**Product**
A radio-controlled toy quadcopter with four lit guard rings round its propellers, for flips and stunts at home and in calm air outdoors.

**Who needs it**
Children from eight upward and their parents. Beginners hit walls, furniture and floors, so the toy must take knocks and keep its blades off what it hits. We run our own toolroom and lines for small components and want to make most of the parts ourselves. Motors, cells and electronic parts may be bought.

**Goals and targets**
- Volume: 200,000 a year.
- Size: at most 190 x 190 x 60 mm, ready to fly.
- Flying mass: at most 100 g.
- Hovering time: 0.14 h (about 8 minutes) on a charge.
- Power at the hover: at most 15 W.
- Full thrust: at least 1.3 times the flying weight.
- Control from 70 m away outdoors.
- Front and rear can be told apart by their lights in a dim room.

**Safety and rough use**
- Blades are shielded sideways all round.
- Toy drop test from 0.85 m.
- It will land upside down; the on/off control on top must survive that.
- A blocked propeller, a lost link or a stop command stops all rotors within 0.5 s.
- The battery can be reached only with a tool, and no small part may come free when its compartment is opened.

**Must work with**
- Our 2.4 GHz transmitter.
- Our USB charging lead, for one 3.7 V lithium-polymer cell with a two-pin plug of 2 mm pitch. The cell is charged outside the aircraft.

**Use and service**
- The battery plug can be joined and parted with the fingers.
- Propellers can be changed without tools.

**Open**
Processes, materials and suppliers are for the designer to propose.

**Design reasoning**

**What the flight has to pay for**

1. **Weight and energy.** My flying-mass target is 74 g. Adding up the pieces gives about 83 g, an estimate still to be weighed, so I size everything for 83 g. Each rotor then lifts 0.083 x 9.81 / 4 = 0.20 N at the hover. The brief's 15 W for 0.14 h is 2.1 Wh. One 3.7 V, 650 mAh cell holds 2.4 Wh, weighs 17 g and measures 44 x 25 x 8.5 mm with its protection board.

2. **Large propellers, set in an X.** Hovering power falls as the propeller grows. With four rotors 88.4 mm apart and rings 81.6 mm across, the aircraft is 170 mm square and takes propellers of 68.4 mm. Filling the 190 mm limit would allow about 78 mm, but would lengthen the 30.6 mm from each foot to the body's wall by about 5 mm, and so raise the landing moment by a sixth. By calculation the smaller layout needs 14.4 W, which is too close to the power limit to call before it is measured.

**Turning a large propeller with a small motor**

3. **One gear stage.** A 7 mm coreless motor gives about 0.5 mN m per ampere above its 0.12 A of no load: 0.69 mN m at its rated 1.5 A. The propeller needs about 1.6 mN m at the hover, so direct drive fails. At equal thrust the torque falls with the diameter, so a propeller of 68 x 0.69 / 1.6 = 29 mm would match the motor's torque, but it needs 68 / 29 = 2.3 times the ideal power, and 15 W has no room for that. Eleven teeth driving 34 give 3.09 to 1. At 90 % efficiency the rotor gets 0.69 x 3.09 x 0.9 = 1.9 mN m continuously, and 2.5 mN m at full throttle.

4. **Teeth that mesh blind.** Module 0.3 puts the shafts 6.75 mm apart. The pinion's profile is shifted by +0.3 and the gear's by -0.3; unshifted, the gear's tips would reach radius 5.40 mm and foul the pinion's roots; the limit is √(4.79² + 2.31²) = 5.32 mm. Both have 0.5 mm lead-ins, because the pinion enters from below with its motor. The pinion is nylon and the gear acetal, since unlike plastics wear each other less.

5. **A shaft that carries the lift on its head.** Two bronze bushes span 8.4 mm over their flanges. A steel shaft comes up through them. Its head bears the lift on the lower bush, and its shoulder stops the gear with 0.2 mm of end play. The propeller pushes onto the plain 1.2 mm end by six crush ribs, so it changes without tools. I estimate 11 N of grip after the plastic relaxes, against 0.31 N of lift.

**Rings that guard and glow**

6. **A ring in two pieces.** A closed tube cannot be drawn from a simple mould, so the frame forms the lower half and a translucent cover the upper and inner parts. Inside runs a strip with 12 LEDs, red in front and blue behind. The propeller clears the ring by 36.3 - 34.2 = 2.1 mm.

**From the feet to the body**

7. **One frame instead of screwed-on arms.** Deck, lower rings, twelve spokes and gear cups are one moulding of PA12, a nylon that bends far before it breaks, takes up little water and is no heavier than ABS. It is less stiff, but in flight a rotor pulls with only 0.31 N on an arm that begins to yield at about 14 N; vibration is to be tested. Separate arms would put a joint where a landing bends them most. The inner spoke of each pod has a keel beneath it and a gusset into the deck. Two 1.2 mm girders beside the battery tie front and rear spokes together.

8. **A leg under each motor.** The motor cover steadies the motor's lower end, ducts its leads and ends in a leg with a silicone foot. At the hover a motor loses about 1.3² x 0.5 + 0.12 x 1.6 = 1.0 W, so air passes from the gear cup down beside the can and out through vents.

**A battery that a child cannot reach**

9. **A hooked door with one captive screw.** A snap door would open without a tool. This one hooks in at the nose and closes with an M2 screw, kept in the door by a clip; its nut is shut inside the belly. The cell lies at the middle of the aircraft, under foam squeezed from 1.5 to 1.0 mm. The socket's leads have 34 mm free, so the pair can be joined outside the belly.

**Landing on the button**

10. **A strut beside the switch.** The button is a tongue cut free in the canopy. Just ahead of it an 8 mm wide strut stands 0.05 mm above the board, over a rib of the deck. In a fall on the crown it touches down before the switch has used up its 0.1 mm gap and 0.25 mm travel.

**Wires and stopping**

11. **Leads inside the structure.** Two 0.6 mm motor leads run under each inner spoke, held between ribs 0.5 mm apart. Light leads drop into slots in the body's wall, which the canopy closes. A comb with 1.0 mm slots grips the 1.1 mm battery leads. The aerial is a quarter-wave wire laid toward the nose, most of it beyond the cell.

12. **Stopping by current.** The board measures each motor's current and holds it to 2 A. If a motor draws that at under half throttle for 0.2 s, it is blocked and all four are switched off. The same happens when the link has been silent for 0.2 s. Left to coast from full throttle, a rotor would turn for about 0.8 s, so the board then brakes each motor by shorting it. A plain short would begin at 2.04 V / 0.55 ohm = 3.7 A, above the plugs' 2 A, and would load the propeller's push fit with 6.6 mN m, all that its grip of 11 N x 0.6 mm can hold. So the short is pulsed at first to keep the current to 2 A, and the load to 3.6 mN m. Blades of even width would have 0.72 x 3.42² / 3 = 2.8 g cm², and the motor's winding adds about 0.5 through the gears. From full throttle such a rotor takes 0.04 s at 2 A and 0.21 s under the full short, 0.25 s in all.

**Making 200,000 a year**

- Frame: injection-moulded PA12. Canopy, belly, door and motor covers: injection-moulded ABS. All have draft along one axis and walls mostly of 1.0 to 1.2 mm. One half of the frame's mould forms the motor seats and the lower bush seats, the other the upper bush seats, so the halves must line up well within the 0.1 mm that the gears allow.
- Ring covers and propellers: injection-moulded PP.
- Gears and pinions: injection-moulded acetal and nylon.
- Feet: compression-moulded silicone.
- Shafts: stainless wire, cold headed, knurled and ground.
- Flight board: four-layer FR4. Foams: die cut.
- Bought: motors, bushes, light strips, cell, connectors, switch, screws, nut and clip.

**Assembly and service**

1. Press in the bushes, push the shafts up and press on the gears.
2. Press pinions on the motors and push these in from below, turning each rotor until the teeth mesh.
3. Lay the leads, screw on the motor covers and push in the feet.
4. Stick on the light strips and snap on the ring covers.
5. Pass the battery socket through the deck, screw down the board and plug in motors and lights.
6. Put on the canopy, stick the battery pad under the deck, drop the door's nut into the belly, and close canopy and belly with four screws from below.
7. Push on two propellers of each hand, like hands on a diagonal, so that their torques cancel.
8. Fit the cell, join its plug, lay the pair in its pocket and close the door.

**Check against the brief**

- Volume: the chosen processes suit it, but 200,000 a year is not shown yet. Mould cavities and cycle times have to be worked out, for 800,000 each of gears, pinions and motor covers too; line rates to be tested.
- Own parts: met, 16 shapes are made in-house. Besides motors, cell and electrical parts only six kinds are bought: the bush, two tapping screws, and the door's screw, nut and clip.
- Size: met, 170 x 170 x 50 mm.
- Mass: met by estimate, 74 g planned and about 83 g by the sum of pieces.
- Hovering time: met by calculation, 0.65 Ah / 3.9 A = 0.167 h on the whole charge, so 84 % of it is enough; to be tested. Stunts shorten it.
- Power: open. The calculation gives 3.9 A x 3.7 V = 14.4 W, but the margin is only 4 % and rests on an estimated mass and propeller torque; to be tested. If it comes out above 15 W, propellers and rings must grow toward the 190 mm limit.
- Thrust: 4 x 0.31 N / 0.81 N = 1.5 times the weight by estimate; to be tested.
- Control at 70 m: to be tested.
- Front and rear lights: met, red and blue.
- Shielded blades: met at rest, with 2.1 mm; hard knocks to be tested.
- Drop from 0.85 m: missed by estimate. The arms begin to yield at about 14 N on a foot or 5 N on a ring's far edge, well before they have taken up such a fall. The spokes are slim for mass and airflow. An ABS bar bent to its yield stores about 0.04 J/cm³, so springing back from the fall's 0.083 x 9.81 x 0.85 = 0.69 J would take 17 cm³ or 18 g of spokes, and the power limit leaves room for only about 2 g. PA12 stores about twice as much, which still means 9 cm³ or 9 g. So the arms have to bend without breaking. The frame is of PA12 for that reason, but no sum shows yet that it is enough, and drop tests of mouldings must prove it before release. Before that, the inner spokes' bending past yield must be worked out for the whole 0.69 J, on a foot and on a ring's edge. If they would break, their keels and gussets must be deepened and the weight saved elsewhere.
- Upside-down landing: load path provided; to be tested.
- Stop within 0.5 s: to be tested for a blocked rotor, a lost link and a stop command. By calculation the current is cut 0.2 s after a rotor blocks or the link is lost, and the braked rotors run down in 0.25 s, which makes 0.45 s. The propellers' grip on their shafts under this braking is to be tested too.
- Battery access: met, with a tool and no small loose parts.
- Transmitter: 2.4 GHz radio fitted; pairing to be tested.
- Charging lead: cell voltage, pin count and pitch agree, one 3.7 V cell on a two-pin plug of 2 mm pitch. The plug's key and polarity must still be compared with your lead, and the plug changed if they differ.
- Plug by hand: met for reach, the pair lifts 25 mm out of the belly; the force to join and part it to be tested.
- Propeller change: a push fit that needs no tools; the pull to remove it and its grip after repeated changes to be tested.

design.py (build123d, millimetres) builds the pieces and their assembly, and ends with product, the parts list, where each made piece names the folder of its shop programs. Its other words: bodies: what moves as one, the first standing still; joins: how the copies of a body hold; joints: a tree, each at 0 in the pose drawn; couples: gears, screws, belts and cables; followers: pushed along until they touch; cables: drawn only; order: each copy with the way it comes from, and how far; show: about six seconds of the product at work; limbs: a latch, tab or flap that bends as part of its piece; yearly: how many are made in a year; spec: the ratings, loads, sizes and flows of such a product; turn: leaves its place by turning; drives: what moves each axis; balances: it walks, flies, swims or balances. Part 1 of 2:

FILE: design.py
"""Toy quadcopter with four lit guard rings. The nose points to -y, the aircraft's left side to +x."""
from functools import cache
from math import acos, atan2, cos, degrees, hypot, pi, radians, sin, tan

from build123d import *


WALL = 1.0
DRAFT = 1.0
DEEP_DRAFT = 0.6
PLAY = 0.1
ROOT_R = 0.3
CATCH_GAP = 0.15  # under catches and stops

# Rotor pattern. A pod's own x runs from its rotor shaft, past its motor, along the inner spoke.
ROTOR_XY = 44.2
SPOKE_ANGLE = 42
CORNERS = {"front left": (1, -1), "rear left": (1, 1), "rear right": (-1, 1), "front right": (-1, -1)}
BLADE_ANGLE = {"front left": 65, "rear left": 58, "rear right": 65, "front right": 52}

# Guard ring: a D-shaped tube, the frame below its seam and the ring cover above and inside it
RING_IN, RING_OUT = 36.3, 40.8
RING_TOP, RING_SEAM, BASE_Z = 36.0, 32.0, 28.2
RING_CROWN, RING_SHOULDER = 37.4, 4.8
COVER_WALL = 0.8
RIB_IN, RIB_OUT, RIB_TOP, CHANNEL_FLOOR = 37.22, 38.2, 31.7, 30.1
BARB_R, BARB_Z, BARB_ARC, BARB_ANGLES, PAD_Z = 37.65, 28.9, 16, (60, 180, 300), 31.8  # catches of the ring cover
STRIP_W, STRIP_T, STRIP_Z, STRIP_START, LEDS, LED_PITCH = 3.0, 0.25, 31.0, 41, 12, 24  # light strip, its LEDs above the seam
LED_START = 180 - LED_PITCH * (LEDS - 1) / 2
BACKING_W = 3.4  # a tab on the rib behind each LED

# Spokes
SPOKE_HALF, SPOKE_RIDGE = 1.85, 0.7
SPOKE_TOP, SPOKE_RISE = 31.6, 7  # height at the ring, slope
SPOKE_KNEE = 11.9
BLOCK_HALF, BLOCK_END, BLOCK_TAPER = 2.6, 18.2, 21.5
ROOT_HALF, ROOT_RIDGE = 2.35, 1.3  # the inner spoke widens toward the body
INNER_SPOKE = [(BLOCK_END, BLOCK_HALF), (BLOCK_TAPER, SPOKE_HALF), (RING_OUT - 1, ROOT_HALF, ROOT_RIDGE)]
INNER_SPOKE_WALL = 1.3  # this spoke carries the landing
KEEL = [(17.4, 23.5, 2.4), (21.4, 24.8, 1.75), (39.6, 27.5, 2.2)]  # under it: radius, height of the underside, half width
KEEL_TUCK, GUSSET_END, GUSSET_TOP_END = 0.4, 39.6, 40.2
PINCHES, PINCH_L, PINCH_GAP = (23.5, 29.0, 34.5), 1.0, 0.5  # ribs that hold the leads in the spoke
LEAD_SLOT = (11.2, 0.7, 1.7)  # start and sides of the leads' way past the screw

# Gears: one spur stage, 3.1 to 1
MODULE, PINION_TEETH, GEAR_TEETH, PRESSURE_ANGLE = 0.3, 11, 34, 20
SHIFT, BACKLASH = 0.3, 0.1
DEDENDUM = 1.4  # in modules. The contact ratio is 1.47, and 1.16 with the centres 0.1 too far apart
TOOTH_LEAD_IN = 0.5
CENTRES = MODULE * (PINION_TEETH + GEAR_TEETH) / 2
RATIO = GEAR_TEETH / PINION_TEETH
GEAR_Z, GEAR_W, GEAR_HUB_D, GEAR_WEB_D = 27.9, 1.7, 3.6, 7.4
PINION_Z, PINION_W = 27.4, 2.8

# Pod
CUP_R, CUP_NOSE_R, CUP_IN_R, CUP_NOSE_IN_R = 7.25, 5.15, 5.9, 3.7
CUP_TOP, CUP_SHOULDER, CUP_FLOOR, POD_SEAM = 30.5, 28.3, 27.2, 23.2
MOTOR_D, MOTOR_L, MOTOR_SHAFT_D = 7.0, 16.5, 1.0  # coreless motor 0716
MOTOR_TOP = CUP_FLOOR - WALL
MOTOR_END = MOTOR_TOP - MOTOR_L
BOSS_R, BOSS_END = 2.6, 19.6
BUSH_D, BUSH_BORE, BUSH_L, BUSH_FLANGE_D, BUSH_FLANGE_T = 3.0, 1.5, 2.1, 4.0, 0.4
SHAFT_D, SHAFT_HEAD_D, SHAFT_HEAD_T, SHAFT_TOP = 1.46, 2.6, 0.6, 35.2
SEAT_D, KNURL_D, END_D = 1.24, 1.32, 1.2  # the gear's seat before and after knurling, and the ground end: all pass the bushes
END_PLAY = 0.2  # set by the shoulder that the gear is pressed against
GEAR_FOOT = CUP_FLOOR + BUSH_FLANGE_T
SHOULDER_Z = GEAR_FOOT + (SHAFT_D - SEAT_D) / 2
KNURL_Z = (27.9, 30.2)
SHAFT_Z = BOSS_END - BUSH_FLANGE_T - END_PLAY
GRIP, RIB_GRIP, PINION_GRIP, PLUG_GRIP = 0.09, 0.1, 0.02, 0.04  # interference on knurls, on crush ribs, under the pinion's knurl and of plugs
PROP_RIBS, PROP_GRIP_L = 6, 2.4  # crush ribs in the hub: a propeller is pushed on with about 25 N, a quarter of what shifts the gear
CRUSH_RIB_W, PINION_WAY_R = 0.2, 2.3
AIR_WAY_W, AIR_WAY_TOP, AIR_WAYS = 2.0, 27.5, ((0, 4.7), (135, 5.1), (225, 5.1))  # angle and reach from the motor's axis

# Motor cover and foot
PLATE_Z, EAR_Z, CAP_Z, DUCT_Z, TUBE_Z, LEG_Z = 22.0, 20.4, 17.0, 15.0, 6.1, 2.9
TUBE_R, CAP_R, DUCT_END, EAR_AT = 4.75, 4.0, 13.5, 9.1
LEG_TOP_R, LEG_R, VENT_W, VENT_Z = 3.0, 2.2, 2.0, 7.4
OUTER_VENT_W, OUTER_VENT_Z = 4.6, 8.8
GUIDE_ANGLES, GUIDE_TOP = (60, 115, 245, 300), 12.5  # ribs that steady the motor's lower end
FOOT_D = 3.7
STEM_D, STEM_L, KNOB_D, KNOB_L = 2.4, 2.0, 2.9, 1.5  # the foot's stem and the knob that holds it in
POD_SCREWS = [(15.7, -0.8)] + [(EAR_AT * cos(radians(a)), EAR_AT * sin(radians(a))) for a in (120, 240)]

# Propeller. Blade sections: radius, height of the leading edge, place and height of the trailing edge, camber, thickness
PROP_R, HUB_D, HUB_TOP, HUB_Z, RECESS_D, RECESS_DEPTH = 34.2, 4.9, 37.0, 30.3, 3.1, 1.2
LEADING_Y = 2.0
BLADE_ROOT, BLADE_CORNER, BLADE_TIP_Y = (1.8, -1.2), (8.9, -8.25), -3.7
BLADE = [(0.5, 36.2, -9.8, 30.2, 0.8, 1.1), (9.0, 35.9, -8.25, 31.0, 0.7, 1.0), (22.0, 35.3, -5.9, 32.0, 0.5, 0.85), (35.0, 34.7, -3.55, 32.9, 0.3, 0.75)]
BLADE_EDGE = 0.5
SPAR = [(1.2, 0.3, 1.3, 35.7, 32.4), (5.0, 0.0, 1.3, 35.4, 33.2), (10.0, -0.6, 1.2, 35.0, 33.7), (17.0, -1.0, 0.9, 34.7, 34.4)]  # under each root: radius, place, half width, top, underside

# Body: a diamond whose hollow sides follow the rings
HOLLOW_R, BODY_SIDE, BODY_TIP, NOSE_R, BODY_TOP, BODY_WALL = 37.35, 31.0, 45.5, 5.5, 35.8, 1.0
CHIN = 2.4  # below the rings' seam the lobes tuck under
FLARE = -(RING_SEAM - BASE_Z) * tan(radians(DRAFT))
DECK_Z = 34.2
DECK_TOP = DECK_Z + WALL
WINDOW_X, WINDOW_W, WINDOW_L = 18.7, 3.8, 20.0  # the leads rise through the deck here
NOTCH_ANGLE, NOTCH_W, NOTCH_L, NOTCH_Z, LUG_Z = 35.5, 1.2, 5.8, 32.2, 34.4  # the light leads are laid in here from above
BODY_SCREWS = [(0, -32.0), (0, 37.5), (23.5, 0), (-23.5, 0)]

# Canopy: its crown line (y, height over the rim), and its cross-section from a bell at the middle to a full arch at the ends
CANOPY_INSET, CANOPY_WALL = 0.4, 1.0
CROWN = [(-45.1, 0), (-44.2, 0.9), (-38, 3.4), (-30, 6.4), (-20, 9.9), (-10, 12.7), (0, 14.2), (10, 13.8), (20, 12.2), (28, 10.1), (35, 7.4), (40, 4.3), (44, 1.2), (45.1, 0)]
ARCH = [(0.2, 0.95, 0.975), (0.4, 0.77, 0.89), (0.6, 0.52, 0.74), (0.8, 0.28, 0.52), (0.94, 0.13, 0.28)]
BUTTON_Y, BUTTON_R, SLOT_W, TONGUE_HALF, TONGUE_ROOT = 5.1, 3.5, 0.7, 2.0, 10.3
CANOPY_BOSS_Z, CANOPY_PILOT_TOP, CANOPY_CORE_TOPS = 33.4, 38.7, (40.3, 40.3, 39.2, 39.2)
GROOVE_R, GROOVE_W, GROOVE_DEPTH, GROOVE_GAP = 2.4, 0.4, 0.2, 1.0
PLUNGER_GAP = 0.1
STRUT_Y, STRUT_HALF, STRUT_T, STRUT_GAP = 0.2, 4.0, 1.15, 0.05  # carries a fall on the crown past the switch to board and deck

# Screws for plastics, 1.4 mm
SCREW_D, PILOT_D, CLEAR_D, HEAD_D, HEAD_T, SCREW_BOSS_D, WELL_D = 1.4, 1.1, 1.6, 2.7, 1.16, 3.2, 3.1
LONG_SCREW, SHORT_SCREW = 6, 4

# Belly, battery and door
BELLY_Z, FLOOR_T, TOWER_D, TOWER_SEAT = 24.7, 1.2, 5.1, 32.2
CELL_W, CELL_L, CELL_T, BAY_PLAY = 25.0, 44.0, 8.5, 0.4  # a pouch of 42 and its protection board
BAY_W, BAY_L = CELL_W + 2 * BAY_PLAY, CELL_L + 2 * BAY_PLAY
POCKET_W, POCKET_END, TAB_END, TAB_W, TAB_L, DOOR_T, DOOR_SCREW_Y = 16.4, 29.4, -25.5, 7.0, 3.0, 1.2, 32.7
DOOR_LAP, DOOR_RIB_END, DOOR_RIB_H, CRADLE_H, FENCE_Y = 0.7, 19.0, 3.5, 1.3, CELL_L / 2 + PLAY
RIB_WAY_W = BAY_W + 2 * (WALL + 2 * PLAY)
GIRDER_T, GIRDER_END, GIRDER_Z = 1.2, 21.0, 28.6  # the bay's side walls, which tie the front and rear spokes together
GIRDER_PAD_W, GIRDER_PAD_Y = 0.5, (19.6, 20.8)  # each girder's end runs solid into gusset and wall
STOP_T, STOP_TOP, STOP_OUT, FRONT_STOP_IN, REAR_STOP_IN = 1.2, 28.7, 11.2, 4.5, 9.9  # end stops of the cell
PAD_W, PAD_L, PAD_T = 24.0, 24.0, 1.5  # foam over the cell, squeezed by a third
DOOR_SCREW_D, DOOR_SCREW_L, DOOR_SCREW_PITCH, DOOR_HOLE_D = 2.0, 5, 0.4, 2.2  # captive M2 screw
CLIP_D, CLIP_OUT, CLIP_T, CLIP_MOUTH = 1.5, 4.0, 0.4, 1.28  # DIN 6799 1.5, which keeps the screw in the door
NECK_AT, NECK_L = DOOR_T + PLAY, CLIP_T + 0.05  # the clip's groove, from under the head
CLIP_RECESS_D, CLIP_RECESS = 4.4, 0.7
NUT_AF, NUT_T = 4.0, 1.6  # ISO 4032 M2
NUT_Z = BELLY_Z + CLIP_RECESS + WALL
INLET_Y, INLET_W, INLET_T, INLET_L, PLUG_L, PLUG_IN = 26.4, 5.8, 4.2, 7.0, 4.2, 4.0  # battery socket and plug, which lie across the pocket
INLET_END = (INLET_L + PLUG_L) / 2
POWER_PITCH, POWER_LEAD_D = 2.0, 1.1
HATCH_W, HATCH_Y = 10.0, (20.5, 28.8)  # the socket passes down through the deck here
COMB_Y, COMB_T, COMB_H, COMB_GRIP = 18.2, 1.2, 2.2, 0.1  # grips the socket's leads

# Flight board
BOARD_W, BOARD_L, BOARD_T, BOARD_CORNER, BOARD_Z = 28.0, 32.0, 0.8, 3.0, 38.9
BOARD_TOP = BOARD_Z + BOARD_T
BOARD_SCREWS = [(sx * 9.6, sy * 12.8) for sx, sy in CORNERS.values()]
BOARD_HOLE_D, BOARD_POST_D = 1.6, 2.6
SWITCH_Y, SWITCH_W, SWITCH_BODY, SWITCH_H, SWITCH_TRAVEL = 3.2, 4.5, 3.0, 7.0, 0.25
SOCKET_W, SOCKET_L, SOCKET_H, SOCKET_PITCH, PLUG_OUT = 4.25, 5.5, 3.4, 1.25, 1.3  # 1.25 mm wire-to-board plugs
MOTOR_SOCKET_Y, LIGHT_SOCKET_Y = 8.1, 2.7
POWER_PAD_Y, POWER_PAD_X, AERIAL_PAD, BAROMETER = 13.9, 2.3, (5.7, -13.9), (0.0, 9.2)
FOAM_W, FOAM_L, FOAM_T, FOAM_CORNER = 8.0, 7.0, 6.0, 1.0

UP = (Align.CENTER, Align.CENTER, Align.MIN)
DOWN = (Align.CENTER, Align.CENTER, Align.MAX)


def level(z):
    return Plane.XY.offset(z)


def polar(r, angle, centre=(0, 0)):
    return centre[0] + r * cos(radians(angle)), centre[1] + r * sin(radians(angle))


def pod_place(corner):
    sx, sy = CORNERS[corner]
    x, y = polar(1, SPOKE_ANGLE)
    return Location((sx * ROTOR_XY, sy * ROTOR_XY, 0), degrees(atan2(-sy * y, -sx * x)))


PODS = [pod_place(corner) for corner in CORNERS]


def lobe_radius(hollow, side):
    """Radius of the side lobe that touches both hollow sides."""
    back = ROTOR_XY - side
    return (back**2 + ROTOR_XY**2 - hollow**2) / (2 * (hollow - back))


@cache
def outline(inset=0.0, tuck=0.0):
    """Plan of the body. inset moves it inward all round, tuck draws nose and tail in further, and the side lobes a little."""
    hollow, side, tip, nose = HOLLOW_R + inset, BODY_SIDE - inset - 0.3 * tuck, BODY_TIP - inset - tuck, NOSE_R - inset
    ring, lobe = (ROTOR_XY, ROTOR_XY), lobe_radius(hollow, side)
    to_lobe = 180 + degrees(atan2(ROTOR_XY, ROTOR_XY - side + lobe))
    behind = ROTOR_XY - tip + nose
    to_nose = 180 + degrees(atan2(behind, ROTOR_XY) + acos((hollow + nose) / hypot(ROTOR_XY, behind)))
    a, b, c = polar(hollow, to_lobe, ring), polar(hollow, to_nose, ring), polar(-nose, to_nose, (0, tip - nose))
    with BuildSketch() as plan:
        with BuildLine():
            for s in (1, -1):
                ThreePointArc((s * a[0], -a[1]), (s * side, 0), (s * a[0], a[1]))
                ThreePointArc((-c[0], s * c[1]), (0, s * tip), (c[0], s * c[1]))
            for sx, sy in CORNERS.values():
                p, q, r, m = [(sx * x, sy * y) for x, y in (a, b, c, polar(hollow, (to_lobe + to_nose) / 2, ring))]
                ThreePointArc(p, m, q)
                Line(q, r)
        make_face()
    return plan.face()


def egg(big, small):
    """Plan of a pod: a circle round the rotor shaft, one round the motor, and their tangents."""
    touch = degrees(acos((big - small) / CENTRES))
    with BuildSketch() as plan:
        with BuildLine():
            ThreePointArc(polar(big, touch), (-big, 0), polar(big, -touch))
            ThreePointArc(polar(small, touch, (CENTRES, 0)), (CENTRES + small, 0), polar(small, -touch, (CENTRES, 0)))
            for s in (1, -1):
                Line(polar(big, s * touch), polar(small, s * touch, (CENTRES, 0)))
        make_face()
    return plan.face()


def drafted(plan, start, end, draft=DRAFT):
    """A plan drawn up or down from one height to another, narrowing by the draft."""
    with BuildPart() as prism:
        with BuildSketch(level(start)) as sketch:
            add(plan)
        extrude(sketch.sketch, abs(end - start), dir=(0, 0, 1 if end > start else -1), taper=draft)
    return prism.part


def rectangle(x0, x1, y0, y1, r=0.0):
    with BuildSketch() as plan:
        with Locations(((x0 + x1) / 2, (y0 + y1) / 2)):
            RectangleRounded(abs(x1 - x0), abs(y1 - y0), r) if r else Rectangle(abs(x1 - x0), abs(y1 - y0))
    return plan.face()


def pin(d, start, end, draft=0.0, at=(0, 0)):
    """A boss or core pin of diameter d at its start."""
    tip = d / 2 - abs(end - start) * tan(radians(draft))
    with BuildPart() as round_:
        with BuildSketch(Plane.XZ) as half:
            Polygon((0, start), (d / 2, start), (tip, end), (0, end), align=None)
        revolve(half.sketch, Axis.Z)
    return round_.part.moved(Location(at))


def boss(d, start, end, draft, at=(0, 0)):
    """A drafted boss with a fillet where it leaves its wall."""
    way, r = (1 if end > start else -1), d / 2
    tip = r - abs(end - start) * tan(radians(draft))
    with BuildPart() as round_:
        with BuildSketch(Plane.XZ) as half:
            with BuildLine():
                Polyline((r, start + way * ROOT_R), (tip, end), (0, end), (0, start), (r + ROOT_R, start))
                RadiusArc((r + ROOT_R, start), (r, start + way * ROOT_R), way * ROOT_R)
            make_face()
        revolve(half.sketch, Axis.Z)
    return round_.part.moved(Location(at))


def turned(*points):
    """A polygon of (radius, height) revolved about z."""
    with BuildPart() as round_:
        with BuildSketch(Plane.XZ) as half:
            Polygon(*points, align=None)
        revolve(half.sketch, Axis.Z)
    return round_.part


def spoke_top(r):
    return SPOKE_TOP - (RING_IN - r) * tan(radians(SPOKE_RISE))


def spoke_bar(stations, under=0.0):
    """A bar with a roof-shaped top along x, through stations of (radius, half width, and that of the ridge if it differs); under sinks its faces inward."""
    with BuildPart() as bar:
        sections = []
        for r, half, ridge in ((*station, SPOKE_RIDGE)[:3] for station in stations):
            top, half, ridge, deep = spoke_top(r) - under, half - under, ridge - 0.4 * under, 10
            foot = half + deep * tan(radians(DRAFT)) - 0.04
            eaves = top - (half - ridge)
            side = [(foot, eaves - deep), (half - 0.04, eaves), (ridge, top)]
            with BuildSketch(Plane.YZ.offset(r), mode=Mode.PRIVATE) as section:
                with BuildLine():
                    Polyline(*[(-y, z) for y, z in side[::-1]], *side)
                    ThreePointArc((ridge, top), (0, top + 0.25 * min(ridge, SPOKE_RIDGE)), (-ridge, top))
                make_face()
            sections.append(section.sketch.face())
        if len(sections) > 2:
            loft(sections, ruled=True)
        else:
            run = sections[1].center() - sections[0].center()
            extrude(sections[0], run.length, dir=run.normalized())
    return bar.part


def end_wall(r):
    """The drafted inner end of a channel under a spoke."""
    return Plane((r, 0, POD_SEAM), z_dir=(1, 0, -tan(radians(2 * DRAFT))))


def lead_way():
    """The motor leads' channel under the inner spoke, which narrows to a slot beside the screw."""
    start, near, far = LEAD_SLOT
    with BuildPart() as way:
        wide = BLOCK_HALF + INNER_SPOKE_WALL - WALL
        add(spoke_bar([(BLOCK_END - 1.5, wide), (BLOCK_END + 0.1, wide), (BLOCK_TAPER + 0.1, SPOKE_HALF), (GUSSET_END + 0.3, SPOKE_HALF)], INNER_SPOKE_WALL))
        split(bisect_by=end_wall(BLOCK_END - 1))
        with BuildSketch(mode=Mode.PRIVATE) as plan:
            add(rectangle(start, BLOCK_END - 0.5, near - 0.1, far))
            add(rectangle(start, POD_SCREWS[0][0] - SCREW_BOSS_D / 2, WALL - BLOCK_HALF, far))
        add(drafted(plan.face(), POD_SEAM - 1, spoke_top(start) - 2.2))
        # pairs of ribs, with a lead-in, pinch the leads beside the screw and along the spoke
        for r, middle, mouth in [(POD_SCREWS[0][0], (near + far) / 2 - 0.05, POD_SEAM), *((r, 0, keel_z(r)) for r in PINCHES)]:
            with BuildSketch(Plane.YZ.offset(r), mode=Mode.PRIVATE) as ribs:
                for s in (1, -1):
                    crest, back = middle + s * PINCH_GAP / 2, middle + s
                    Polygon((back, mouth), (crest + 0.02 * s, mouth + 0.8), (crest, spoke_top(r)), (back, spoke_top(r)), align=None)
            extrude(ribs.sketch, PINCH_L / 2, both=True, mode=Mode.SUBTRACT)
    return way.part


def keel_z(r):
    (r0, z0, _), (r1, z1, _) = KEEL[1:]
    return z0 + (z1 - z0) * (r - r0) / (r1 - r0)


def keel():
    """Deepens the inner spoke toward the body, where a landing bends it most."""
    with BuildPart() as bar:
        for r, z, half in KEEL:
            with BuildSketch(Plane.YZ.offset(r)):
                Polygon((KEEL_TUCK - half, z), (half - KEEL_TUCK, z), (half, z + 1.6), (-half, z + 1.6), align=None)
        loft(ruled=True)
    return bar.part


def gusset():
    """Carries the spoke's root through the body's wall and up to the deck."""
    _, z, half = KEEL[-1]
    with BuildPart() as block:
        for height, end, width in ((z + 1.2, GUSSET_END, half - 0.1), (DECK_Z, GUSSET_TOP_END, half + 0.4)):
            with BuildSketch(level(height)):
                add(rectangle(HOLLOW_R + WALL / 2, end, -width, width))
        loft()
    return block.part


def air_ways():
    """The rotor's wash passes from the cup down along the motor to the cover's vents."""
    ways = [drafted(rectangle(1, reach, -AIR_WAY_W / 2 - 0.05, AIR_WAY_W / 2 + 0.05), POD_SEAM, AIR_WAY_TOP).rotate(Axis.Z, angle) for angle, reach in AIR_WAYS]
    return [way.moved(Location((CENTRES, 0))) for way in ways]


def pod_hollows():
    """What is cored out under the gear cup and the two outer spokes."""
    with BuildPart() as pocket:
        add(pin(2 * (CUP_R - 1.1), POD_SEAM, MOTOR_TOP, DRAFT))
        add(pin(MOTOR_D + 2.2, MOTOR_TOP, POD_SEAM, DRAFT, (CENTRES, 0)), mode=Mode.SUBTRACT)
        add(drafted(rectangle(0, CENTRES, -2, 2), MOTOR_TOP, POD_SEAM), mode=Mode.SUBTRACT)
    with BuildPart() as outer:
        add(spoke_bar([(EAR_AT, SPOKE_HALF), (RING_IN - 0.3, SPOKE_HALF)], WALL))
        split(bisect_by=end_wall(EAR_AT + SPOKE_HALF))
    return [pocket.part, outer.part.rotate(Axis.Z, 120), outer.part.rotate(Axis.Z, 240)]


def crush_ribs(count, d, mouth, floor):
    """Narrow ribs, each with a lead-in, that yield to a part of diameter d and centre it."""
    crest, back, way = (d - RIB_GRIP) / 2, d / 2 + 0.3, 1 if floor > mouth else -1
    with BuildPart() as ribs:
        with BuildSketch(Plane.XZ, mode=Mode.PRIVATE) as rib:
            Polygon((back, mouth + 0.1 * way), (crest, mouth + 0.6 * way), (crest, floor), (back, floor), align=None)
        for k in range(count):
            revolve(rib.sketch.rotate(Axis.Z, (k + 0.5) * 360 / count - degrees(CRUSH_RIB_W / d)), Axis.Z, degrees(2 * CRUSH_RIB_W / d))
    return ribs.part


@cache
def pod():
    """Gear cup with its bush boss and motor seat, the three spokes and the ring's lower half."""
    with BuildPart() as part:
        # spokes; the inner one widens into a block for its screw and the motor leads
        add(spoke_bar([(CENTRES + 2, BLOCK_HALF), *INNER_SPOKE]))
        for angle in (120, 240):
            add(spoke_bar([(CUP_IN_R, SPOKE_HALF), (RING_OUT - 1, SPOKE_HALF)]).rotate(Axis.Z, angle))
        add(turned((0, POD_SEAM), (SPOKE_KNEE, POD_SEAM), (RING_IN, BASE_Z), (BARB_R + PLAY, BASE_Z), (RIB_OUT - 0.2, CHANNEL_FLOOR), (RIB_OUT - 0.25, RING_TOP), (0, RING_TOP)), mode=Mode.INTERSECT)
        add(drafted(rectangle(CENTRES + 2, BLOCK_END - 0.2, 0.1 - BLOCK_HALF, BLOCK_HALF - 0.1), POD_SEAM, POD_SEAM + 2))
        # cup
        add(drafted(egg(CUP_R, CUP_NOSE_R), POD_SEAM, CUP_SHOULDER))
        lean = (CUP_SHOULDER - POD_SEAM) * tan(radians(DRAFT))
        shoulder = drafted(egg(CUP_R - lean, CUP_NOSE_R - lean), CUP_SHOULDER, CUP_TOP, 13)
        add(shoulder.fillet(0.5, shoulder.edges().group_by(Axis.Z)[-1]))
        add(drafted(egg(CUP_IN_R + 0.06, CUP_NOSE_IN_R + 0.06), CUP_TOP, CUP_FLOOR), mode=Mode.SUBTRACT)
        # ring: the ledge that the cover's barbs snap under, the rib for the light strip, the outer wall
        with BuildSketch(Plane.XZ) as section:
            with BuildLine():
                Polyline((BARB_R + PLAY, BASE_Z), (BARB_R + PLAY, BARB_Z), (RIB_IN, BARB_Z), (RIB_IN + 0.03, RIB_TOP - 0.4), (RIB_IN + 0.3, RIB_TOP),
                         (RIB_OUT, RIB_TOP), (RIB_OUT, CHANNEL_FLOOR), (RIB_OUT + 1, CHANNEL_FLOOR))
                RadiusArc((RIB_OUT + 1, CHANNEL_FLOOR), (RING_OUT - WALL, RING_SEAM), WALL - RING_SHOULDER)
                Line((RING_OUT - WALL, RING_SEAM), (RING_OUT, RING_SEAM))
                RadiusArc((RING_OUT, RING_SEAM), (BARB_R + PLAY, BASE_Z), RING_SHOULDER)
            make_face()
        revolve(section.sketch, Axis.Z)
        with PolarLocations(0, LEDS, LED_START, LEDS * LED_PITCH):
            add(drafted(rectangle(RIB_IN + 0.05, RIB_OUT - 0.05, -BACKING_W / 2, BACKING_W / 2), RIB_TOP - 0.5, STRIP_Z + STRIP_W, DEEP_DRAFT))
        add(pod_hollows(), mode=Mode.SUBTRACT)
        # boss with a seat for a bush at each end
        add(pin(2 * BOSS_R, MOTOR_TOP, BOSS_END, DRAFT))
        seat, waist, depth = BUSH_D / 2 + 0.03, BUSH_BORE / 2 + 0.3, BUSH_L + 0.2
        add(turned((0, BOSS_END), (seat + 0.2, BOSS_END), (seat, BOSS_END + 0.3), (seat, BOSS_END + depth), (waist, BOSS_END + depth), (waist, CUP_FLOOR - depth),
                   (seat, CUP_FLOOR - depth), (seat, CUP_FLOOR - 0.3), (seat + 0.2, CUP_FLOOR), (0, CUP_FLOOR)), mode=Mode.SUBTRACT)
        add([crush_ribs(6, BUSH_D, BOSS_END, BOSS_END + depth), crush_ribs(6, BUSH_D, CUP_FLOOR, CUP_FLOOR - depth)])
        # motor seat: ribs grip the can
        seat = (MOTOR_D + PLAY) / 2
        with Locations((CENTRES, 0)):
            add(turned((0, POD_SEAM), (seat + 0.25, POD_SEAM), (seat, POD_SEAM + 0.4), (seat, MOTOR_TOP), (PINION_WAY_R, MOTOR_TOP), (PINION_WAY_R, CUP_FLOOR), (0, CUP_FLOOR)), mode=Mode.SUBTRACT)
            add(crush_ribs(8, MOTOR_D, POD_SEAM, MOTOR_TOP))
        add(air_ways(), mode=Mode.SUBTRACT)
        for at in POD_SCREWS:
            add(pin(PILOT_D, POD_SEAM, EAR_Z + LONG_SCREW + 0.6, at=at), mode=Mode.SUBTRACT)
    return part.part


def on_lobes(shape):
    """Copies of a shape that is drawn about a side lobe's centre, one at each light lead."""
    lobe = lobe_radius(HOLLOW_R, BODY_SIDE)
    return [shape.moved(Location((sx * (BODY_SIDE - lobe), 0, 0), 90 - sx * 90 + sx * sy * NOTCH_ANGLE)) for sx, sy in CORNERS.values()]


def light_notches():
    """Slots, open at the top, through which the light strips' leads rise from the rings onto the deck."""
    lobe = lobe_radius(HOLLOW_R, BODY_SIDE)
    return on_lobes(drafted(rectangle(lobe - NOTCH_L, lobe + 0.5, -NOTCH_W / 2, NOTCH_W / 2), RING_TOP, NOTCH_Z))


def pan(*rows):
    """A body through plans of (height, inset, tuck)."""
    with BuildPart() as body:
        loft([outline(inset, tuck).moved(Location((0, 0, z))) for z, inset, tuck in rows])
    return body.part


@cache
def make_frame():
    with BuildPart() as frame:
        # the light channels are solid where nose and tail lie over them
        add(drafted(outline(0.02), RING_SEAM, CHANNEL_FLOOR - 0.2, 0))
        channel = turned((RIB_OUT - 0.6, BARB_Z), (RIB_OUT + 0.6, CHANNEL_FLOOR - 0.5), (RING_OUT - 0.7, CHANNEL_FLOOR + 0.6), (RING_OUT - 0.4, RING_SEAM), (RIB_OUT - 0.6, RING_SEAM))
        add(Compound([channel.moved(place) for place in PODS]), mode=Mode.INTERSECT)
        Box(2 * BODY_SIDE, ROTOR_XY, 2 * RING_TOP, mode=Mode.SUBTRACT)
        add(drafted(outline(), RING_SEAM, BODY_TOP))
        add(pan((RING_SEAM, 0, 0), (BASE_Z, FLARE, CHIN)))
        for place in PODS:
            add(pod().moved(place))
        add(drafted(outline(BODY_WALL, CHIN), BASE_Z, DECK_Z), mode=Mode.SUBTRACT)
        for root in (keel(), gusset()):
            add([root.moved(place) for place in PODS])
        for s in (1, -1):
            add(drafted(rectangle(s * BAY_W / 2, s * (BAY_W / 2 + GIRDER_T), -GIRDER_END, GIRDER_END), DECK_Z, GIRDER_Z, DEEP_DRAFT))
        for sx, sy in CORNERS.values():
            middle, out = BAY_W / 2 + GIRDER_T / 2, BAY_W / 2 + GIRDER_T + GIRDER_PAD_W
            add(drafted(rectangle(sx * middle, sx * out, *(sy * y for y in GIRDER_PAD_Y)), DECK_Z, GIRDER_Z, DEEP_DRAFT))
        way = lead_way()
        add([way.moved(place) for place in PODS] + light_notches(), mode=Mode.SUBTRACT)
        add(drafted(outline(BODY_WALL), BODY_TOP, DECK_TOP), mode=Mode.SUBTRACT)
        # deck: windows for the leads and the battery socket, holes for the canopy's bosses
        with BuildSketch(level(DECK_Z)):
            with GridLocations(2 * WINDOW_X, 0, 2, 1):
                RectangleRounded(WINDOW_W, WINDOW_L, 1)
            add(rectangle(-HATCH_W / 2, HATCH_W / 2, *HATCH_Y, 1.5))
            with Locations(*BODY_SCREWS):
                Circle(SCREW_BOSS_D / 2 + PLAY)
        extrude(amount=WALL, mode=Mode.SUBTRACT)
        # bosses for the board, a post under its switch and a rib under the canopy's strut
        for at in BOARD_SCREWS:
            add(boss(SCREW_BOSS_D, DECK_TOP, BOARD_Z, DRAFT, at))
            add(pin(PILOT_D, BOARD_Z, DECK_TOP - 0.1, at=at), mode=Mode.SUBTRACT)
        add(boss(BOARD_POST_D, DECK_TOP, BOARD_Z, DRAFT, (0, SWITCH_Y)))
        add(drafted(rectangle(-STRUT_HALF, STRUT_HALF, STRUT_Y - WALL / 2, STRUT_Y + WALL / 2), DECK_TOP, BOARD_Z, DEEP_DRAFT))
        # a comb that takes the pull on the battery socket's leads
        slot = (POWER_LEAD_D - COMB_GRIP) / 2
        with BuildSketch(Plane.XZ.offset(-COMB_Y)):
            add(rectangle(-POWER_PAD_X - 2, POWER_PAD_X + 2, DECK_TOP, DECK_TOP + COMB_H))
            with Locations((POWER_PAD_X, DECK_TOP), (-POWER_PAD_X, DECK_TOP)):
                side = [(slot, 0), (slot, COMB_H - 0.4), (slot + 0.3, COMB_H)]
                Polygon(*side, *[(-x, z) for x, z in side[::-1]], align=None, mode=Mode.SUBTRACT)
        extrude(amount=COMB_T / 2, both=True)
        # two posts keep the door's nut in its pocket
        for s in (1, -1):
            add(drafted(rectangle(s * (DOOR_SCREW_D / 2 + 0.2), s * (NUT_AF / 2 + 0.4), DOOR_SCREW_Y - 0.8, DOOR_SCREW_Y + 0.8), DECK_Z, NUT_Z + NUT_T + CATCH_GAP, DEEP_DRAFT))
    return frame.part


@cache
def make_ring_cover_a():
    """Translucent cover of the rear left and front right rings."""
    back, foot = RING_IN + COVER_WALL, 2 * RING_SEAM - RING_TOP
    with BuildPart() as cover:
        with BuildSketch(Plane.XZ) as section:
            with BuildLine():
                Polyline((RING_OUT, RING_SEAM), (RING_OUT - COVER_WALL, RING_SEAM))
                RadiusArc((RING_OUT - COVER_WALL, RING_SEAM), (back + 0.07, RING_TOP - COVER_WALL), COVER_WALL - RING_SHOULDER)
                Polyline((back + 0.07, RING_TOP - COVER_WALL), (back, foot), (RING_IN, foot), (RING_IN + 0.08, RING_TOP - 0.4))
                RadiusArc((RING_IN + 0.08, RING_TOP - 0.4), (RING_IN + 0.48, RING_TOP), 0.42)
                Line((RING_IN + 0.48, RING_TOP), (RING_CROWN, RING_TOP))
                RadiusArc((RING_CROWN, RING_TOP), (RING_OUT, RING_SEAM), RING_SHOULDER)
            make_face()
        revolve(section.sketch, Axis.Z)
        # three barbs snap under the frame's ledge, each with a pad above it that stops on the rib
        with BuildSketch(Plane.XZ, mode=Mode.PRIVATE) as catch:
            Polygon((back - 0.3, foot), (back + 0.05, foot), (BARB_R, BARB_Z - CATCH_GAP - 0.1), (BARB_R, BARB_Z - CATCH_GAP), (back - 0.3, BARB_Z - CATCH_GAP), align=None)
            Polygon((back - 0.3, PAD_Z), (BARB_R, PAD_Z), (BARB_R + 0.04, RING_TOP - 0.5), (back - 0.3, RING_TOP - 0.5), align=None)
        for angle in BARB_ANGLES:
            revolve(catch.sketch.rotate(Axis.Z, angle - BARB_ARC / 2), Axis.Z, BARB_ARC)
        # it gives way to the body and to the three spokes
        add(drafted(outline(-PLAY), BASE_Z - 1, RING_TOP + 1, DEEP_DRAFT).moved(pod_place("rear left").inverse()), mode=Mode.SUBTRACT)
        add(spoke_notches(), mode=Mode.SUBTRACT)
    return cover.part


def spoke_notches(more=0.0):
    inner, outer = (spoke_bar([(RING_IN - 0.3, *size), (BARB_R + 0.5, *size)], -0.15 - more) for size in ((ROOT_HALF - 0.05, ROOT_RIDGE), (SPOKE_HALF,)))
    return [inner, outer.rotate(Axis.Z, 120), outer.rotate(Axis.Z, 240)]


@cache
def make_ring_cover_b():
    """Translucent cover of the front left and rear right rings."""
    with BuildPart() as cover:
        add(make_ring_cover_a())
        mirror(about=Plane.XZ, mode=Mode.REPLACE)
    return cover.part


@cache
def dome(wall=0.0):
    """The canopy's outer body, or with a wall the room under it."""
    inset, base = CANOPY_INSET + 1.15 * wall, BODY_TOP - 0.4 * wall
    plan, crown = outline(inset), Edge.make_spline([Vector(0, y, h) for y, h in CROWN])
    sections, count = [], 30
    for k in range(count + 1):
        even = k / count
        spot = crown.position_at(0.004 + 0.992 * (even - 0.8 * sin(2 * pi * even) / (2 * pi)))
        y = spot.Y * (BODY_TIP - inset - 0.02) / CROWN[-1][0]
        high = spot.Z - 0.6 * wall * min(spot.Z / 3, 1)
        half = plan.intersect(Edge.make_line((0, y), (2 * BODY_SIDE, y))).edges()[0].length
        full = sin(pi / 2 * y / BODY_TIP) ** 4 if y > 0 else sin(pi / 2 * y / BODY_TIP) ** 2
        side = [(u * half, (bell + (arch - bell) * full) * high) for u, bell, arch in ARCH] + [(half, 0)]
        points = [Vector(x, y, base + z) for x, z in [*[(-x, z) for x, z in side[::-1]], (0, high), *side]]
        steps = [0, 0.11, 0.27, 0.49, 0.67, 0.84, 1]
        arch = Edge.make_spline(points, parameters=steps + [2 - s for s in steps[-2::-1]])
        sections.append(Wire([arch, Edge.make_line(points[-1], points[0])]))
    return Solid.make_loft(sections)


def button_slot():
    """The C-shaped slot that frees the button's tongue."""
    with BuildPart() as slot:
        with BuildSketch(level(BOARD_TOP + SWITCH_H)) as plan:
            for grow, mode in ((SLOT_W, Mode.ADD), (0, Mode.SUBTRACT)):
                with Locations((0, BUTTON_Y)):
                    Circle(BUTTON_R + grow, mode=mode)
                add(rectangle(-TONGUE_HALF - grow, TONGUE_HALF + grow, BUTTON_Y, TONGUE_ROOT), mode=mode)
            fillet(plan.vertices().group_by(Axis.Y)[-1], ROOT_R)
        extrude(plan.sketch, 5)
    return slot.part


@cache
def button_groove():
    """The open ring and the dash that are sunk into the button for the fingertip."""
    with BuildPart() as groove:
        with BuildSketch(level(BOARD_TOP + SWITCH_H)) as plan, Locations((0, BUTTON_Y)):
            Circle(GROOVE_R + GROOVE_W / 2)
            Circle(GROOVE_R - GROOVE_W / 2, mode=Mode.SUBTRACT)
            with Locations((0, GROOVE_R)):
                Rectangle(2 * GROOVE_GAP, GROOVE_R, mode=Mode.SUBTRACT)
                SlotOverall(4 * GROOVE_W, GROOVE_W, rotation=90)
        extrude(plan.sketch, 5)
        add(dome().moved(Location((0, 0, -GROOVE_DEPTH))), mode=Mode.SUBTRACT)
    return groove.part


def canopy_posts():
    """Screw bosses, the button's plunger and the strut before it."""
    reach, posts = BODY_TOP + 16, []
    grow = lambda z: 2 * (reach - z) * tan(radians(DEEP_DRAFT))
    for at in BODY_SCREWS:
        posts.append(pin(SCREW_BOSS_D + grow(CANOPY_BOSS_Z), reach, CANOPY_BOSS_Z, DEEP_DRAFT, at))
    tip = BOARD_TOP + SWITCH_H + PLUNGER_GAP
    posts.append(pin(1.6 + grow(tip), reach, tip, DEEP_DRAFT, (0, SWITCH_Y)))
    posts.append(drafted(rectangle(-STRUT_HALF, STRUT_HALF, STRUT_Y - STRUT_T / 2, STRUT_Y + STRUT_T / 2), reach, BOARD_TOP + STRUT_GAP, DEEP_DRAFT))
    return posts


@cache
def canopy_room():
    """The room under the canopy, down past its rim, less the posts that hang in it."""
    with BuildPart() as room:
        add(dome(CANOPY_WALL))
        add(canopy_posts(), mode=Mode.SUBTRACT)
    return room.part


def canopy_pilots():
    """Pilot holes, cored on up to the wall so that the skin does not sink."""
    r = PILOT_D / 2
    return [turned((0, CANOPY_BOSS_Z), (r, CANOPY_BOSS_Z), (r, CANOPY_PILOT_TOP), (r - 0.05, top), (0, top)).moved(Location(at)) for at, top in zip(BODY_SCREWS, CANOPY_CORE_TOPS)]


@cache
def make_canopy():
    with BuildPart() as canopy:
        add(dome())
        add(canopy_room(), mode=Mode.SUBTRACT)
        for at in BODY_SCREWS:
            add(pin(SCREW_BOSS_D + 2 * (BODY_TOP - CANOPY_BOSS_Z) * tan(radians(DEEP_DRAFT)), BODY_TOP, CANOPY_BOSS_Z, DEEP_DRAFT, at))
        # lugs close the light leads' slots
        rim, half = lobe_radius(HOLLOW_R, BODY_SIDE) - CANOPY_INSET, NOTCH_W / 2 - 1.5 * PLAY
        add(on_lobes(drafted(rectangle(rim - 1.05, rim - 0.15, -half, half), BODY_TOP, LUG_Z)))
        add([button_slot(), button_groove(), *canopy_pilots()], mode=Mode.SUBTRACT)
    return canopy.part


def belly_wells():
    """Wells for the heads of the body's screws."""
    return [pin(WELL_D + 0.15, BELLY_Z - 1, TOWER_SEAT, DEEP_DRAFT, at) for at in BODY_SCREWS]


def keel_notches():
    """Gaps in the belly's rim for the inner spokes' keels."""
    half = KEEL[-1][2] + PLAY
    notch = drafted(rectangle(RING_IN, GUSSET_END + 0.3, -half, half), BASE_Z + 0.1, keel_z(HOLLOW_R) - CATCH_GAP, 3)
    return [notch.moved(place) for place in PODS]


def hexagon(across, at):
    with BuildSketch() as plan, Locations(at):
        RegularPolygon(across / 2, 6, major_radius=False)
    return plan.face()


@cache
def make_belly():
    """Shallow pan with the battery bay."""
    floor = BELLY_Z + FLOOR_T
    with BuildPart() as belly:
        add(pan((BASE_Z, FLARE, CHIN), (floor + 0.1, 0.2, CHIN + 1.5), (BELLY_Z, 0.6, CHIN + 3.6)))
        add(pan((BASE_Z, BODY_WALL, CHIN + 0.5), (floor, BODY_WALL + 0.3, CHIN + 2.7)), mode=Mode.SUBTRACT)
        # end stops of the cell
        for sx, sy in CORNERS.values():
            inner = REAR_STOP_IN if sy > 0 else FRONT_STOP_IN
            add(drafted(rectangle(sx * inner, sx * STOP_OUT, sy * BAY_L / 2, sy * (BAY_L / 2 + STOP_T)), floor, STOP_TOP, DEEP_DRAFT))
        # towers that clamp the deck, each centred on a boss of the canopy
        for at in BODY_SCREWS:
            add(boss(TOWER_D + 0.15, floor, DECK_Z, DEEP_DRAFT, at))
            add(pin(SCREW_BOSS_D + 2 * PLAY, DECK_Z, CANOPY_BOSS_Z, at=at), mode=Mode.SUBTRACT)
            add(pin(CLEAR_D, TOWER_SEAT, DECK_Z, at=at), mode=Mode.SUBTRACT)
        add(belly_wells(), mode=Mode.SUBTRACT)
        add(keel_notches(), mode=Mode.SUBTRACT)
        # pocket for the door's nut, which the screw draws down onto the floor, and a recess under it for the screw's clip
        nut = (0, DOOR_SCREW_Y)
        add(drafted(hexagon(NUT_AF + 2 * WALL, nut), floor, NUT_Z + NUT_T))
        add(drafted(hexagon(NUT_AF + 1.5 * PLAY, nut), NUT_Z + NUT_T, NUT_Z), mode=Mode.SUBTRACT)
        add([pin(DOOR_SCREW_D + 4 * PLAY, BELLY_Z, NUT_Z, at=nut), pin(CLIP_RECESS_D, BELLY_Z, BELLY_Z + CLIP_RECESS, DRAFT, nut)], mode=Mode.SUBTRACT)
        # the opening, with room for the door's ribs, a pocket for the plug and a notch for the door's tab
        with BuildSketch(level(BELLY_Z)):
            RectangleRounded(BAY_W, BAY_L, 1)
            RectangleRounded(RIB_WAY_W, 2 * DOOR_RIB_END + 0.6, 0.5)
            add(rectangle(-POCKET_W / 2, POCKET_W / 2, 0, POCKET_END, 2))
            add(rectangle(-TAB_W / 2 - 0.2, TAB_W / 2 + 0.2, TAB_END, 0))
        extrude(amount=FLOOR_T, mode=Mode.SUBTRACT)
    return belly.part


@cache
def make_door():
    """Battery door: it swings on its tab, which hooks over the belly's floor, and one captive screw shuts it."""
    lip = BELLY_Z + FLOOR_T + CATCH_GAP
    with BuildPart() as door:
        with BuildSketch(level(BELLY_Z - DOOR_T)):
            RectangleRounded(RIB_WAY_W + 2 * DOOR_LAP, BAY_L + 2 * DOOR_LAP, 4.5)
            add(rectangle(-POCKET_W / 2 - DOOR_LAP, POCKET_W / 2 + DOOR_LAP, 0, POCKET_END + DOOR_LAP, 3.7))
            add(rectangle(-4, 4, 0, DOOR_SCREW_Y + 3, 3))
            add(rectangle(-TAB_W / 2 - 1, TAB_W / 2 + 1, TAB_END + 0.15, 0, 0.8))
        extrude(amount=DOOR_T)
        chamfer(door.edges().group_by(Axis.Z)[0], 0.25)
        with BuildSketch(Plane.YZ):
            front, back = TAB_END + 0.15, TAB_END + 1.25
            Polygon((front, BELLY_Z), (back, BELLY_Z), (back, lip + DOOR_T), (front - TAB_L, lip + DOOR_T), (front - TAB_L, lip + 0.25), (front - TAB_L + 0.5, lip), (front, lip), align=None)
        extrude(amount=TAB_W / 2, both=True)
        # ribs beside the cell keep the door from bowing; two more cradle the plug and its socket, and a fence keeps those off the cell
        with BuildPart(mode=Mode.PRIVATE) as rib:
            add(drafted(rectangle(BAY_W / 2 + WALL - DOOR_T, BAY_W / 2 + WALL, -DOOR_RIB_END, DOOR_RIB_END), BELLY_Z, BELLY_Z + DOOR_RIB_H, DEEP_DRAFT))
            chamfer(rib.edges().group_by(Axis.Z)[-1].sort_by(SortBy.LENGTH)[:2], 4.5, 2.2, reference=rib.faces().sort_by(Axis.Z)[-1])
        cradle = drafted(rectangle(INLET_END + 0.4, INLET_END + 0.4 + DOOR_T, FENCE_Y + DOOR_T / 2, POCKET_END - 0.8), BELLY_Z, BELLY_Z + CRADLE_H)
        add(drafted(rectangle(0.4 - POCKET_W / 2, POCKET_W / 2 - 0.4, FENCE_Y, FENCE_Y + DOOR_T), BELLY_Z, BELLY_Z + INLET_T, DEEP_DRAFT))
        for part in (rib.part, cradle):
            add([part, part.mirror(Plane.YZ)])
        r = DOOR_HOLE_D / 2
        with Locations((0, DOOR_SCREW_Y)):
            add(turned((0, BELLY_Z - DOOR_T), (r + 0.2, BELLY_Z - DOOR_T), (r, BELLY_Z - DOOR_T + 0.2), (r, BELLY_Z), (0, BELLY_Z)), mode=Mode.SUBTRACT)
    return door.part

def motor_cover_room():
    """Room for the motor, the lower bush and the leads, with the slot through which the leads reach the duct, and a vent on each side."""
    bore = TUBE_R - WALL
    with BuildPart() as room:
        tube = pin(2 * bore, POD_SEAM, TUBE_Z + WALL, DEEP_DRAFT - 0.05, (CENTRES, 0))
        add(tube.fillet(0.6, tube.edges().sort_by(Axis.Z)[:1]))
        for s in (1, -1):  # ledges under the motor's end cap
            add(drafted(rectangle(CENTRES - 0.6, CENTRES + 0.6, s * 2.3, s * TUBE_R), TUBE_Z, MOTOR_END - CATCH_GAP), mode=Mode.SUBTRACT)
        with Locations((CENTRES, 0)):
            guide = turned((MOTOR_D / 2, TUBE_Z), (TUBE_R, TUBE_Z), (TUBE_R, GUIDE_TOP + 1.5), (bore, GUIDE_TOP + 1.5), (MOTOR_D / 2 + 0.03, GUIDE_TOP))
            guide &= drafted(rectangle(0, TUBE_R + 1, -0.5, 0.5), TUBE_Z, GUIDE_TOP + 2)
            add([guide.rotate(Axis.Z, angle) for angle in GUIDE_ANGLES], mode=Mode.SUBTRACT)
        add(pin(KNOB_D + 3 * PLAY, TUBE_Z + WALL, LEG_Z + STEM_L, DRAFT, (CENTRES, 0)))  # room for the foot's knob
        add(drafted(egg(CAP_R - WALL, bore - 0.05), POD_SEAM, CAP_Z + WALL))
        add(drafted(rectangle(CENTRES, DUCT_END - WALL + 0.05, WALL - BLOCK_HALF, BLOCK_HALF - WALL, 0.3), POD_SEAM, DUCT_Z + WALL, DEEP_DRAFT))
        add(drafted(rectangle(CENTRES, CENTRES + TUBE_R + 0.15, -VENT_W / 2 - 0.15, VENT_W / 2 + 0.15), POD_SEAM, VENT_Z, DEEP_DRAFT))
        add(drafted(rectangle(CENTRES - TUBE_R - 0.15, CENTRES, -OUTER_VENT_W / 2 - 0.15, OUTER_VENT_W / 2 + 0.15), POD_SEAM, OUTER_VENT_Z, DEEP_DRAFT))
    return room.part


@cache
def make_motor_cover():
    with BuildPart() as cover:
        add(drafted(egg(CUP_R, CUP_NOSE_R), POD_SEAM, PLATE_Z, 3))
        cap = drafted(egg(CAP_R + 0.05, TUBE_R + 0.1), POD_SEAM, CAP_Z)
        add(cap.fillet(0.6, cap.edges().group_by(Axis.Z)[0]))
        tube = pin(2 * TUBE_R, POD_SEAM, TUBE_Z, DEEP_DRAFT - 0.05, (CENTRES, 0))
        add(tube.fillet(1.3, tube.edges().sort_by(Axis.Z)[:1]))
        with Locations((CENTRES, 0)):
            add(turned((0, LEG_Z), (LEG_R, LEG_Z), (LEG_TOP_R, TUBE_Z + 0.3), (0, TUBE_Z + 0.3)))
        # duct for the leads, and three ears
        add(drafted(rectangle(CENTRES, DUCT_END + 0.05, -BLOCK_HALF - 0.03, BLOCK_HALF + 0.03, 0.8), POD_SEAM, DUCT_Z, DEEP_DRAFT))
        add(drafted(rectangle(CENTRES, BLOCK_END, 0.05 - BLOCK_HALF, BLOCK_HALF - 0.05, 1.2), POD_SEAM, EAR_Z))
        for angle in (120, 240):
            add(drafted(rectangle(0, EAR_AT + SPOKE_HALF + 0.1, -SPOKE_HALF - 0.1, SPOKE_HALF + 0.1, SPOKE_HALF), POD_SEAM, EAR_Z).rotate(Axis.Z, angle))
        add(motor_cover_room(), mode=Mode.SUBTRACT)
        for at in POD_SCREWS:
            add(pin(CLEAR_D, EAR_Z, POD_SEAM, at=at), mode=Mode.SUBTRACT)
        with Locations((CENTRES, 0)):  # socket for the foot
            r = STEM_D / 2 - 0.1
            add(turned((0, LEG_Z), (r + 0.25, LEG_Z), (r, LEG_Z + 0.3), (r, TUBE_Z + WALL), (0, TUBE_Z + WALL)), mode=Mode.SUBTRACT)
    return cover.part


def make_foot():
    r, neck = FOOT_D / 2, LEG_Z + STEM_L
    with BuildPart() as foot:
        with BuildSketch(Plane.XZ):
            with BuildLine():
                RadiusArc((0, 0), (r, r), -r)
                Polyline((r, r), (r, LEG_Z), (STEM_D / 2, LEG_Z), (STEM_D / 2, neck), (KNOB_D / 2, neck), (KNOB_D / 2, neck + 0.4), (STEM_D / 2 - 0.3, neck + KNOB_L), (0, neck + KNOB_L), (0, 0))
            make_face()
        revolve(axis=Axis.Z)
    return foot.part


def blade_sheet(floor=None):
    """A twisted, cambered blade before its tip and root are trimmed; with a floor, all that lies under its middle surface."""
    with BuildPart() as sheet:
        sections = []
        for r, lead, y, trail, camber, thick in BLADE:
            a, b = Vector(LEADING_Y, lead), Vector(y, trail)
            middle, edge = (a + b) / 2 + Vector(0, camber), Vector(0, BLADE_EDGE / 2 + 0.05)
            bulge = Vector(0, thick / 2)
            with BuildSketch(Plane.YZ.offset(r), mode=Mode.PRIVATE) as section:
                with BuildLine():
                    if floor is None:
                        ThreePointArc(a + edge, middle + bulge, b + edge)
                        ThreePointArc(b - edge, middle - bulge, a - edge)
                        Line(b + edge, b - edge)
                        Line(a - edge, a + edge)
                    else:
                        ThreePointArc(a, middle, b)
                        Polyline(b, b - Vector(0.3, 0), (y - 0.8, floor), (LEADING_Y + 0.8, floor), a + Vector(0.3, 0), a)
                make_face()
            sections.append(section.sketch.face())
        loft(sections)
    return sheet.part


def blade_spar():
    """A rounded rib under the blade's root, which runs out into the blade."""
    with BuildPart() as spar:
        for r, y, half, top, under in SPAR:
            with BuildSketch(Plane.YZ.offset(r)):
                with BuildLine():
                    rise = 0.22 * half
                    front, back = (y + half, top + rise), (y - half, top - 1.5 * rise)
                    Spline(front, (y, under - rise), back, tangents=((-0.25, -1), (-0.25, 1)))
                    Line(back, front)
                make_face()
        loft()
    return spar.part


@cache
def make_propeller_b():
    """Turns anticlockwise, seen from above."""
    with BuildPart() as blade:
        with BuildSketch(level(HUB_Z - 2)):
            corner_x, corner_y = BLADE_CORNER
            with BuildLine():
                Polyline((PROP_R - 2.6, LEADING_Y + 0.02), (PROP_R - 2.6, LEADING_Y + 1), (0.6, LEADING_Y + 1), (0.6, BLADE_ROOT[1]), BLADE_ROOT, (corner_x + 0.7, corner_y - 0.75), (PROP_R - 1.6, BLADE_TIP_Y - 1.5), (PROP_R - 1.6, BLADE_TIP_Y - 0.3))
                Spline((PROP_R - 1.6, BLADE_TIP_Y - 0.3), (PROP_R, -1), (PROP_R - 2.6, LEADING_Y + 0.02), tangents=((1, 0.6), (-1, 0.15)))
            make_face()
        extrude(amount=10)
        add(blade_sheet(), mode=Mode.INTERSECT)
        add(blade_spar())
    with BuildPart() as propeller:
        hub = pin(HUB_D, HUB_TOP, HUB_Z, DEEP_DRAFT)
        add(hub.fillet(0.3, hub.edges().sort_by(Axis.Z)[-1:]))
        with PolarLocations(0, 3):
            add(blade.part)
        # the bore guides the shaft, and its ribs grip the shaft's end
        guide, floor, grip_z = END_D / 2 + 0.015, HUB_TOP - RECESS_DEPTH, SHAFT_TOP - 0.3 - PROP_GRIP_L
        add(turned((0, HUB_Z), (guide + 0.3, HUB_Z), (guide, HUB_Z + 0.3), (guide, floor),
                   (RECESS_D / 2 - 0.05, floor), (RECESS_D / 2, HUB_TOP), (0, HUB_TOP)), mode=Mode.SUBTRACT)
        add(crush_ribs(PROP_RIBS, END_D, grip_z - 0.6, floor))
    return propeller.part


@cache
def make_propeller_a():
    """Turns clockwise, seen from above. Front right and rear left are of this hand, so that the four torques cancel."""
    with BuildPart() as propeller:
        add(make_propeller_b())
        mirror(about=Plane.XZ, mode=Mode.REPLACE)
    return propeller.part


def teeth(count, shift, backlash, turn):
    """Outline of an involute spur gear with a tooth at the angle turn."""
    pitch, pressure = MODULE * count / 2, radians(PRESSURE_ANGLE)
    base, tip, root = pitch * cos(pressure), pitch + MODULE * (1 + shift), pitch - MODULE * (DEDENDUM - shift)
    involute = lambda a: tan(a) - a
    thick = MODULE * (pi / 2 + 2 * shift * tan(pressure)) - backlash
    half = lambda r: degrees(thick / (2 * pitch) + involute(pressure) - involute(acos(min(base / r, 1))))
    low, step = max(base, root), 360 / count
    with BuildSketch() as plan:
        with BuildLine():
            for k in range(count):
                at = turn + k * step
                for s in (1, -1):
                    ThreePointArc(*[polar(r, at + s * half(r)) for r in (low, (low + tip) / 2, tip)])
                    if low > root:
                        Line(polar(root, at + s * half(low)), polar(low, at + s * half(low)))
                ThreePointArc(*[polar(tip, at + s * half(tip)) for s in (-1, 0, 1)])
                ThreePointArc(polar(root, at + half(low)), polar(root, at + step / 2), polar(root, at + step - half(low)))
        make_face()
    return plan.face()


@cache
def make_gear():
    bore, tip = (KNURL_D - GRIP) / 2, MODULE * (GEAR_TEETH / 2 + 1 - SHIFT)
    with BuildPart() as gear:
        with BuildSketch(level(GEAR_Z)):
            add(teeth(GEAR_TEETH, -SHIFT, BACKLASH, 180 / GEAR_TEETH))
        extrude(amount=GEAR_W)
        add(turned((tip - TOOTH_LEAD_IN, GEAR_Z), (tip + TOOTH_LEAD_IN, GEAR_Z), (tip + TOOTH_LEAD_IN, GEAR_Z + TOOTH_LEAD_IN)), mode=Mode.SUBTRACT)
        web = pin(GEAR_WEB_D, GEAR_Z, GEAR_Z + GEAR_W - WALL, 3)  # cored web
        add(web.fillet(ROOT_R, web.edges().sort_by(Axis.Z)[-1:]), mode=Mode.SUBTRACT)
        add([boss(GEAR_HUB_D, GEAR_Z + GEAR_W - WALL, GEAR_FOOT, 0), boss(GEAR_HUB_D, GEAR_Z + GEAR_W, HUB_Z, 0)])
        # the bore's lead-in stops on the shaft's shoulder
        add(turned((0, GEAR_FOOT), (SHAFT_D / 2, GEAR_FOOT), (bore, GEAR_FOOT + SHAFT_D / 2 - bore), (bore, HUB_Z), (0, HUB_Z)), mode=Mode.SUBTRACT)
    return gear.part


@cache
def make_pinion():
    bore, top, tip = (MOTOR_SHAFT_D - PINION_GRIP) / 2, PINION_Z + PINION_W, MODULE * (PINION_TEETH / 2 + 1 + SHIFT)
    with BuildPart() as pinion:
        with BuildSketch(level(PINION_Z)):
            add(teeth(PINION_TEETH, SHIFT, 0, 180))
        extrude(amount=PINION_W)
        add(turned((tip - TOOTH_LEAD_IN, top), (tip + TOOTH_LEAD_IN, top - 2 * TOOTH_LEAD_IN), (tip + TOOTH_LEAD_IN, top)), mode=Mode.SUBTRACT)
        add(turned((0, PINION_Z), (bore + 0.1, PINION_Z), (bore, PINION_Z + 0.2), (bore, top), (0, top)), mode=Mode.SUBTRACT)
    return pinion.part


def make_shaft():
    """Headed rotor shaft: the head carries the lift, the shoulder stops the gear, and the propeller sits on the plain end."""
    r, seat, crest, end, head, low = SHAFT_D / 2, SEAT_D / 2, KNURL_D / 2, END_D / 2, SHAFT_HEAD_D / 2, SHAFT_Z - SHAFT_HEAD_T
    with BuildPart() as shaft:
        with BuildSketch(Plane.XZ):
            Polygon((0, low), (head - 0.2, low), (head, low + 0.2), (head, SHAFT_Z), (r, SHAFT_Z), (r, GEAR_FOOT), (seat, SHOULDER_Z),
                    (seat, KNURL_Z[0]), (crest, KNURL_Z[0] + 0.05), (crest, KNURL_Z[1] - 0.1), (end, KNURL_Z[1]), (end, SHAFT_TOP - 0.3), (end - 0.15, SHAFT_TOP), (0, SHAFT_TOP), align=None)
        revolve(axis=Axis.Z)
    return shaft.part


def make_bush():
    """Flanged, oil-filled bronze bush; its flange stands on z = 0."""
    r, bore = BUSH_D / 2, BUSH_BORE / 2
    with BuildPart() as bush:
        with BuildSketch(Plane.XZ):
            Polygon((bore, BUSH_FLANGE_T), (bore, -BUSH_L), (r - 0.15, -BUSH_L), (r, 0.2 - BUSH_L), (r, 0), (BUSH_FLANGE_D / 2, 0), (BUSH_FLANGE_D / 2, BUSH_FLANGE_T), align=None)
        revolve(axis=Axis.Z)
    return bush.part
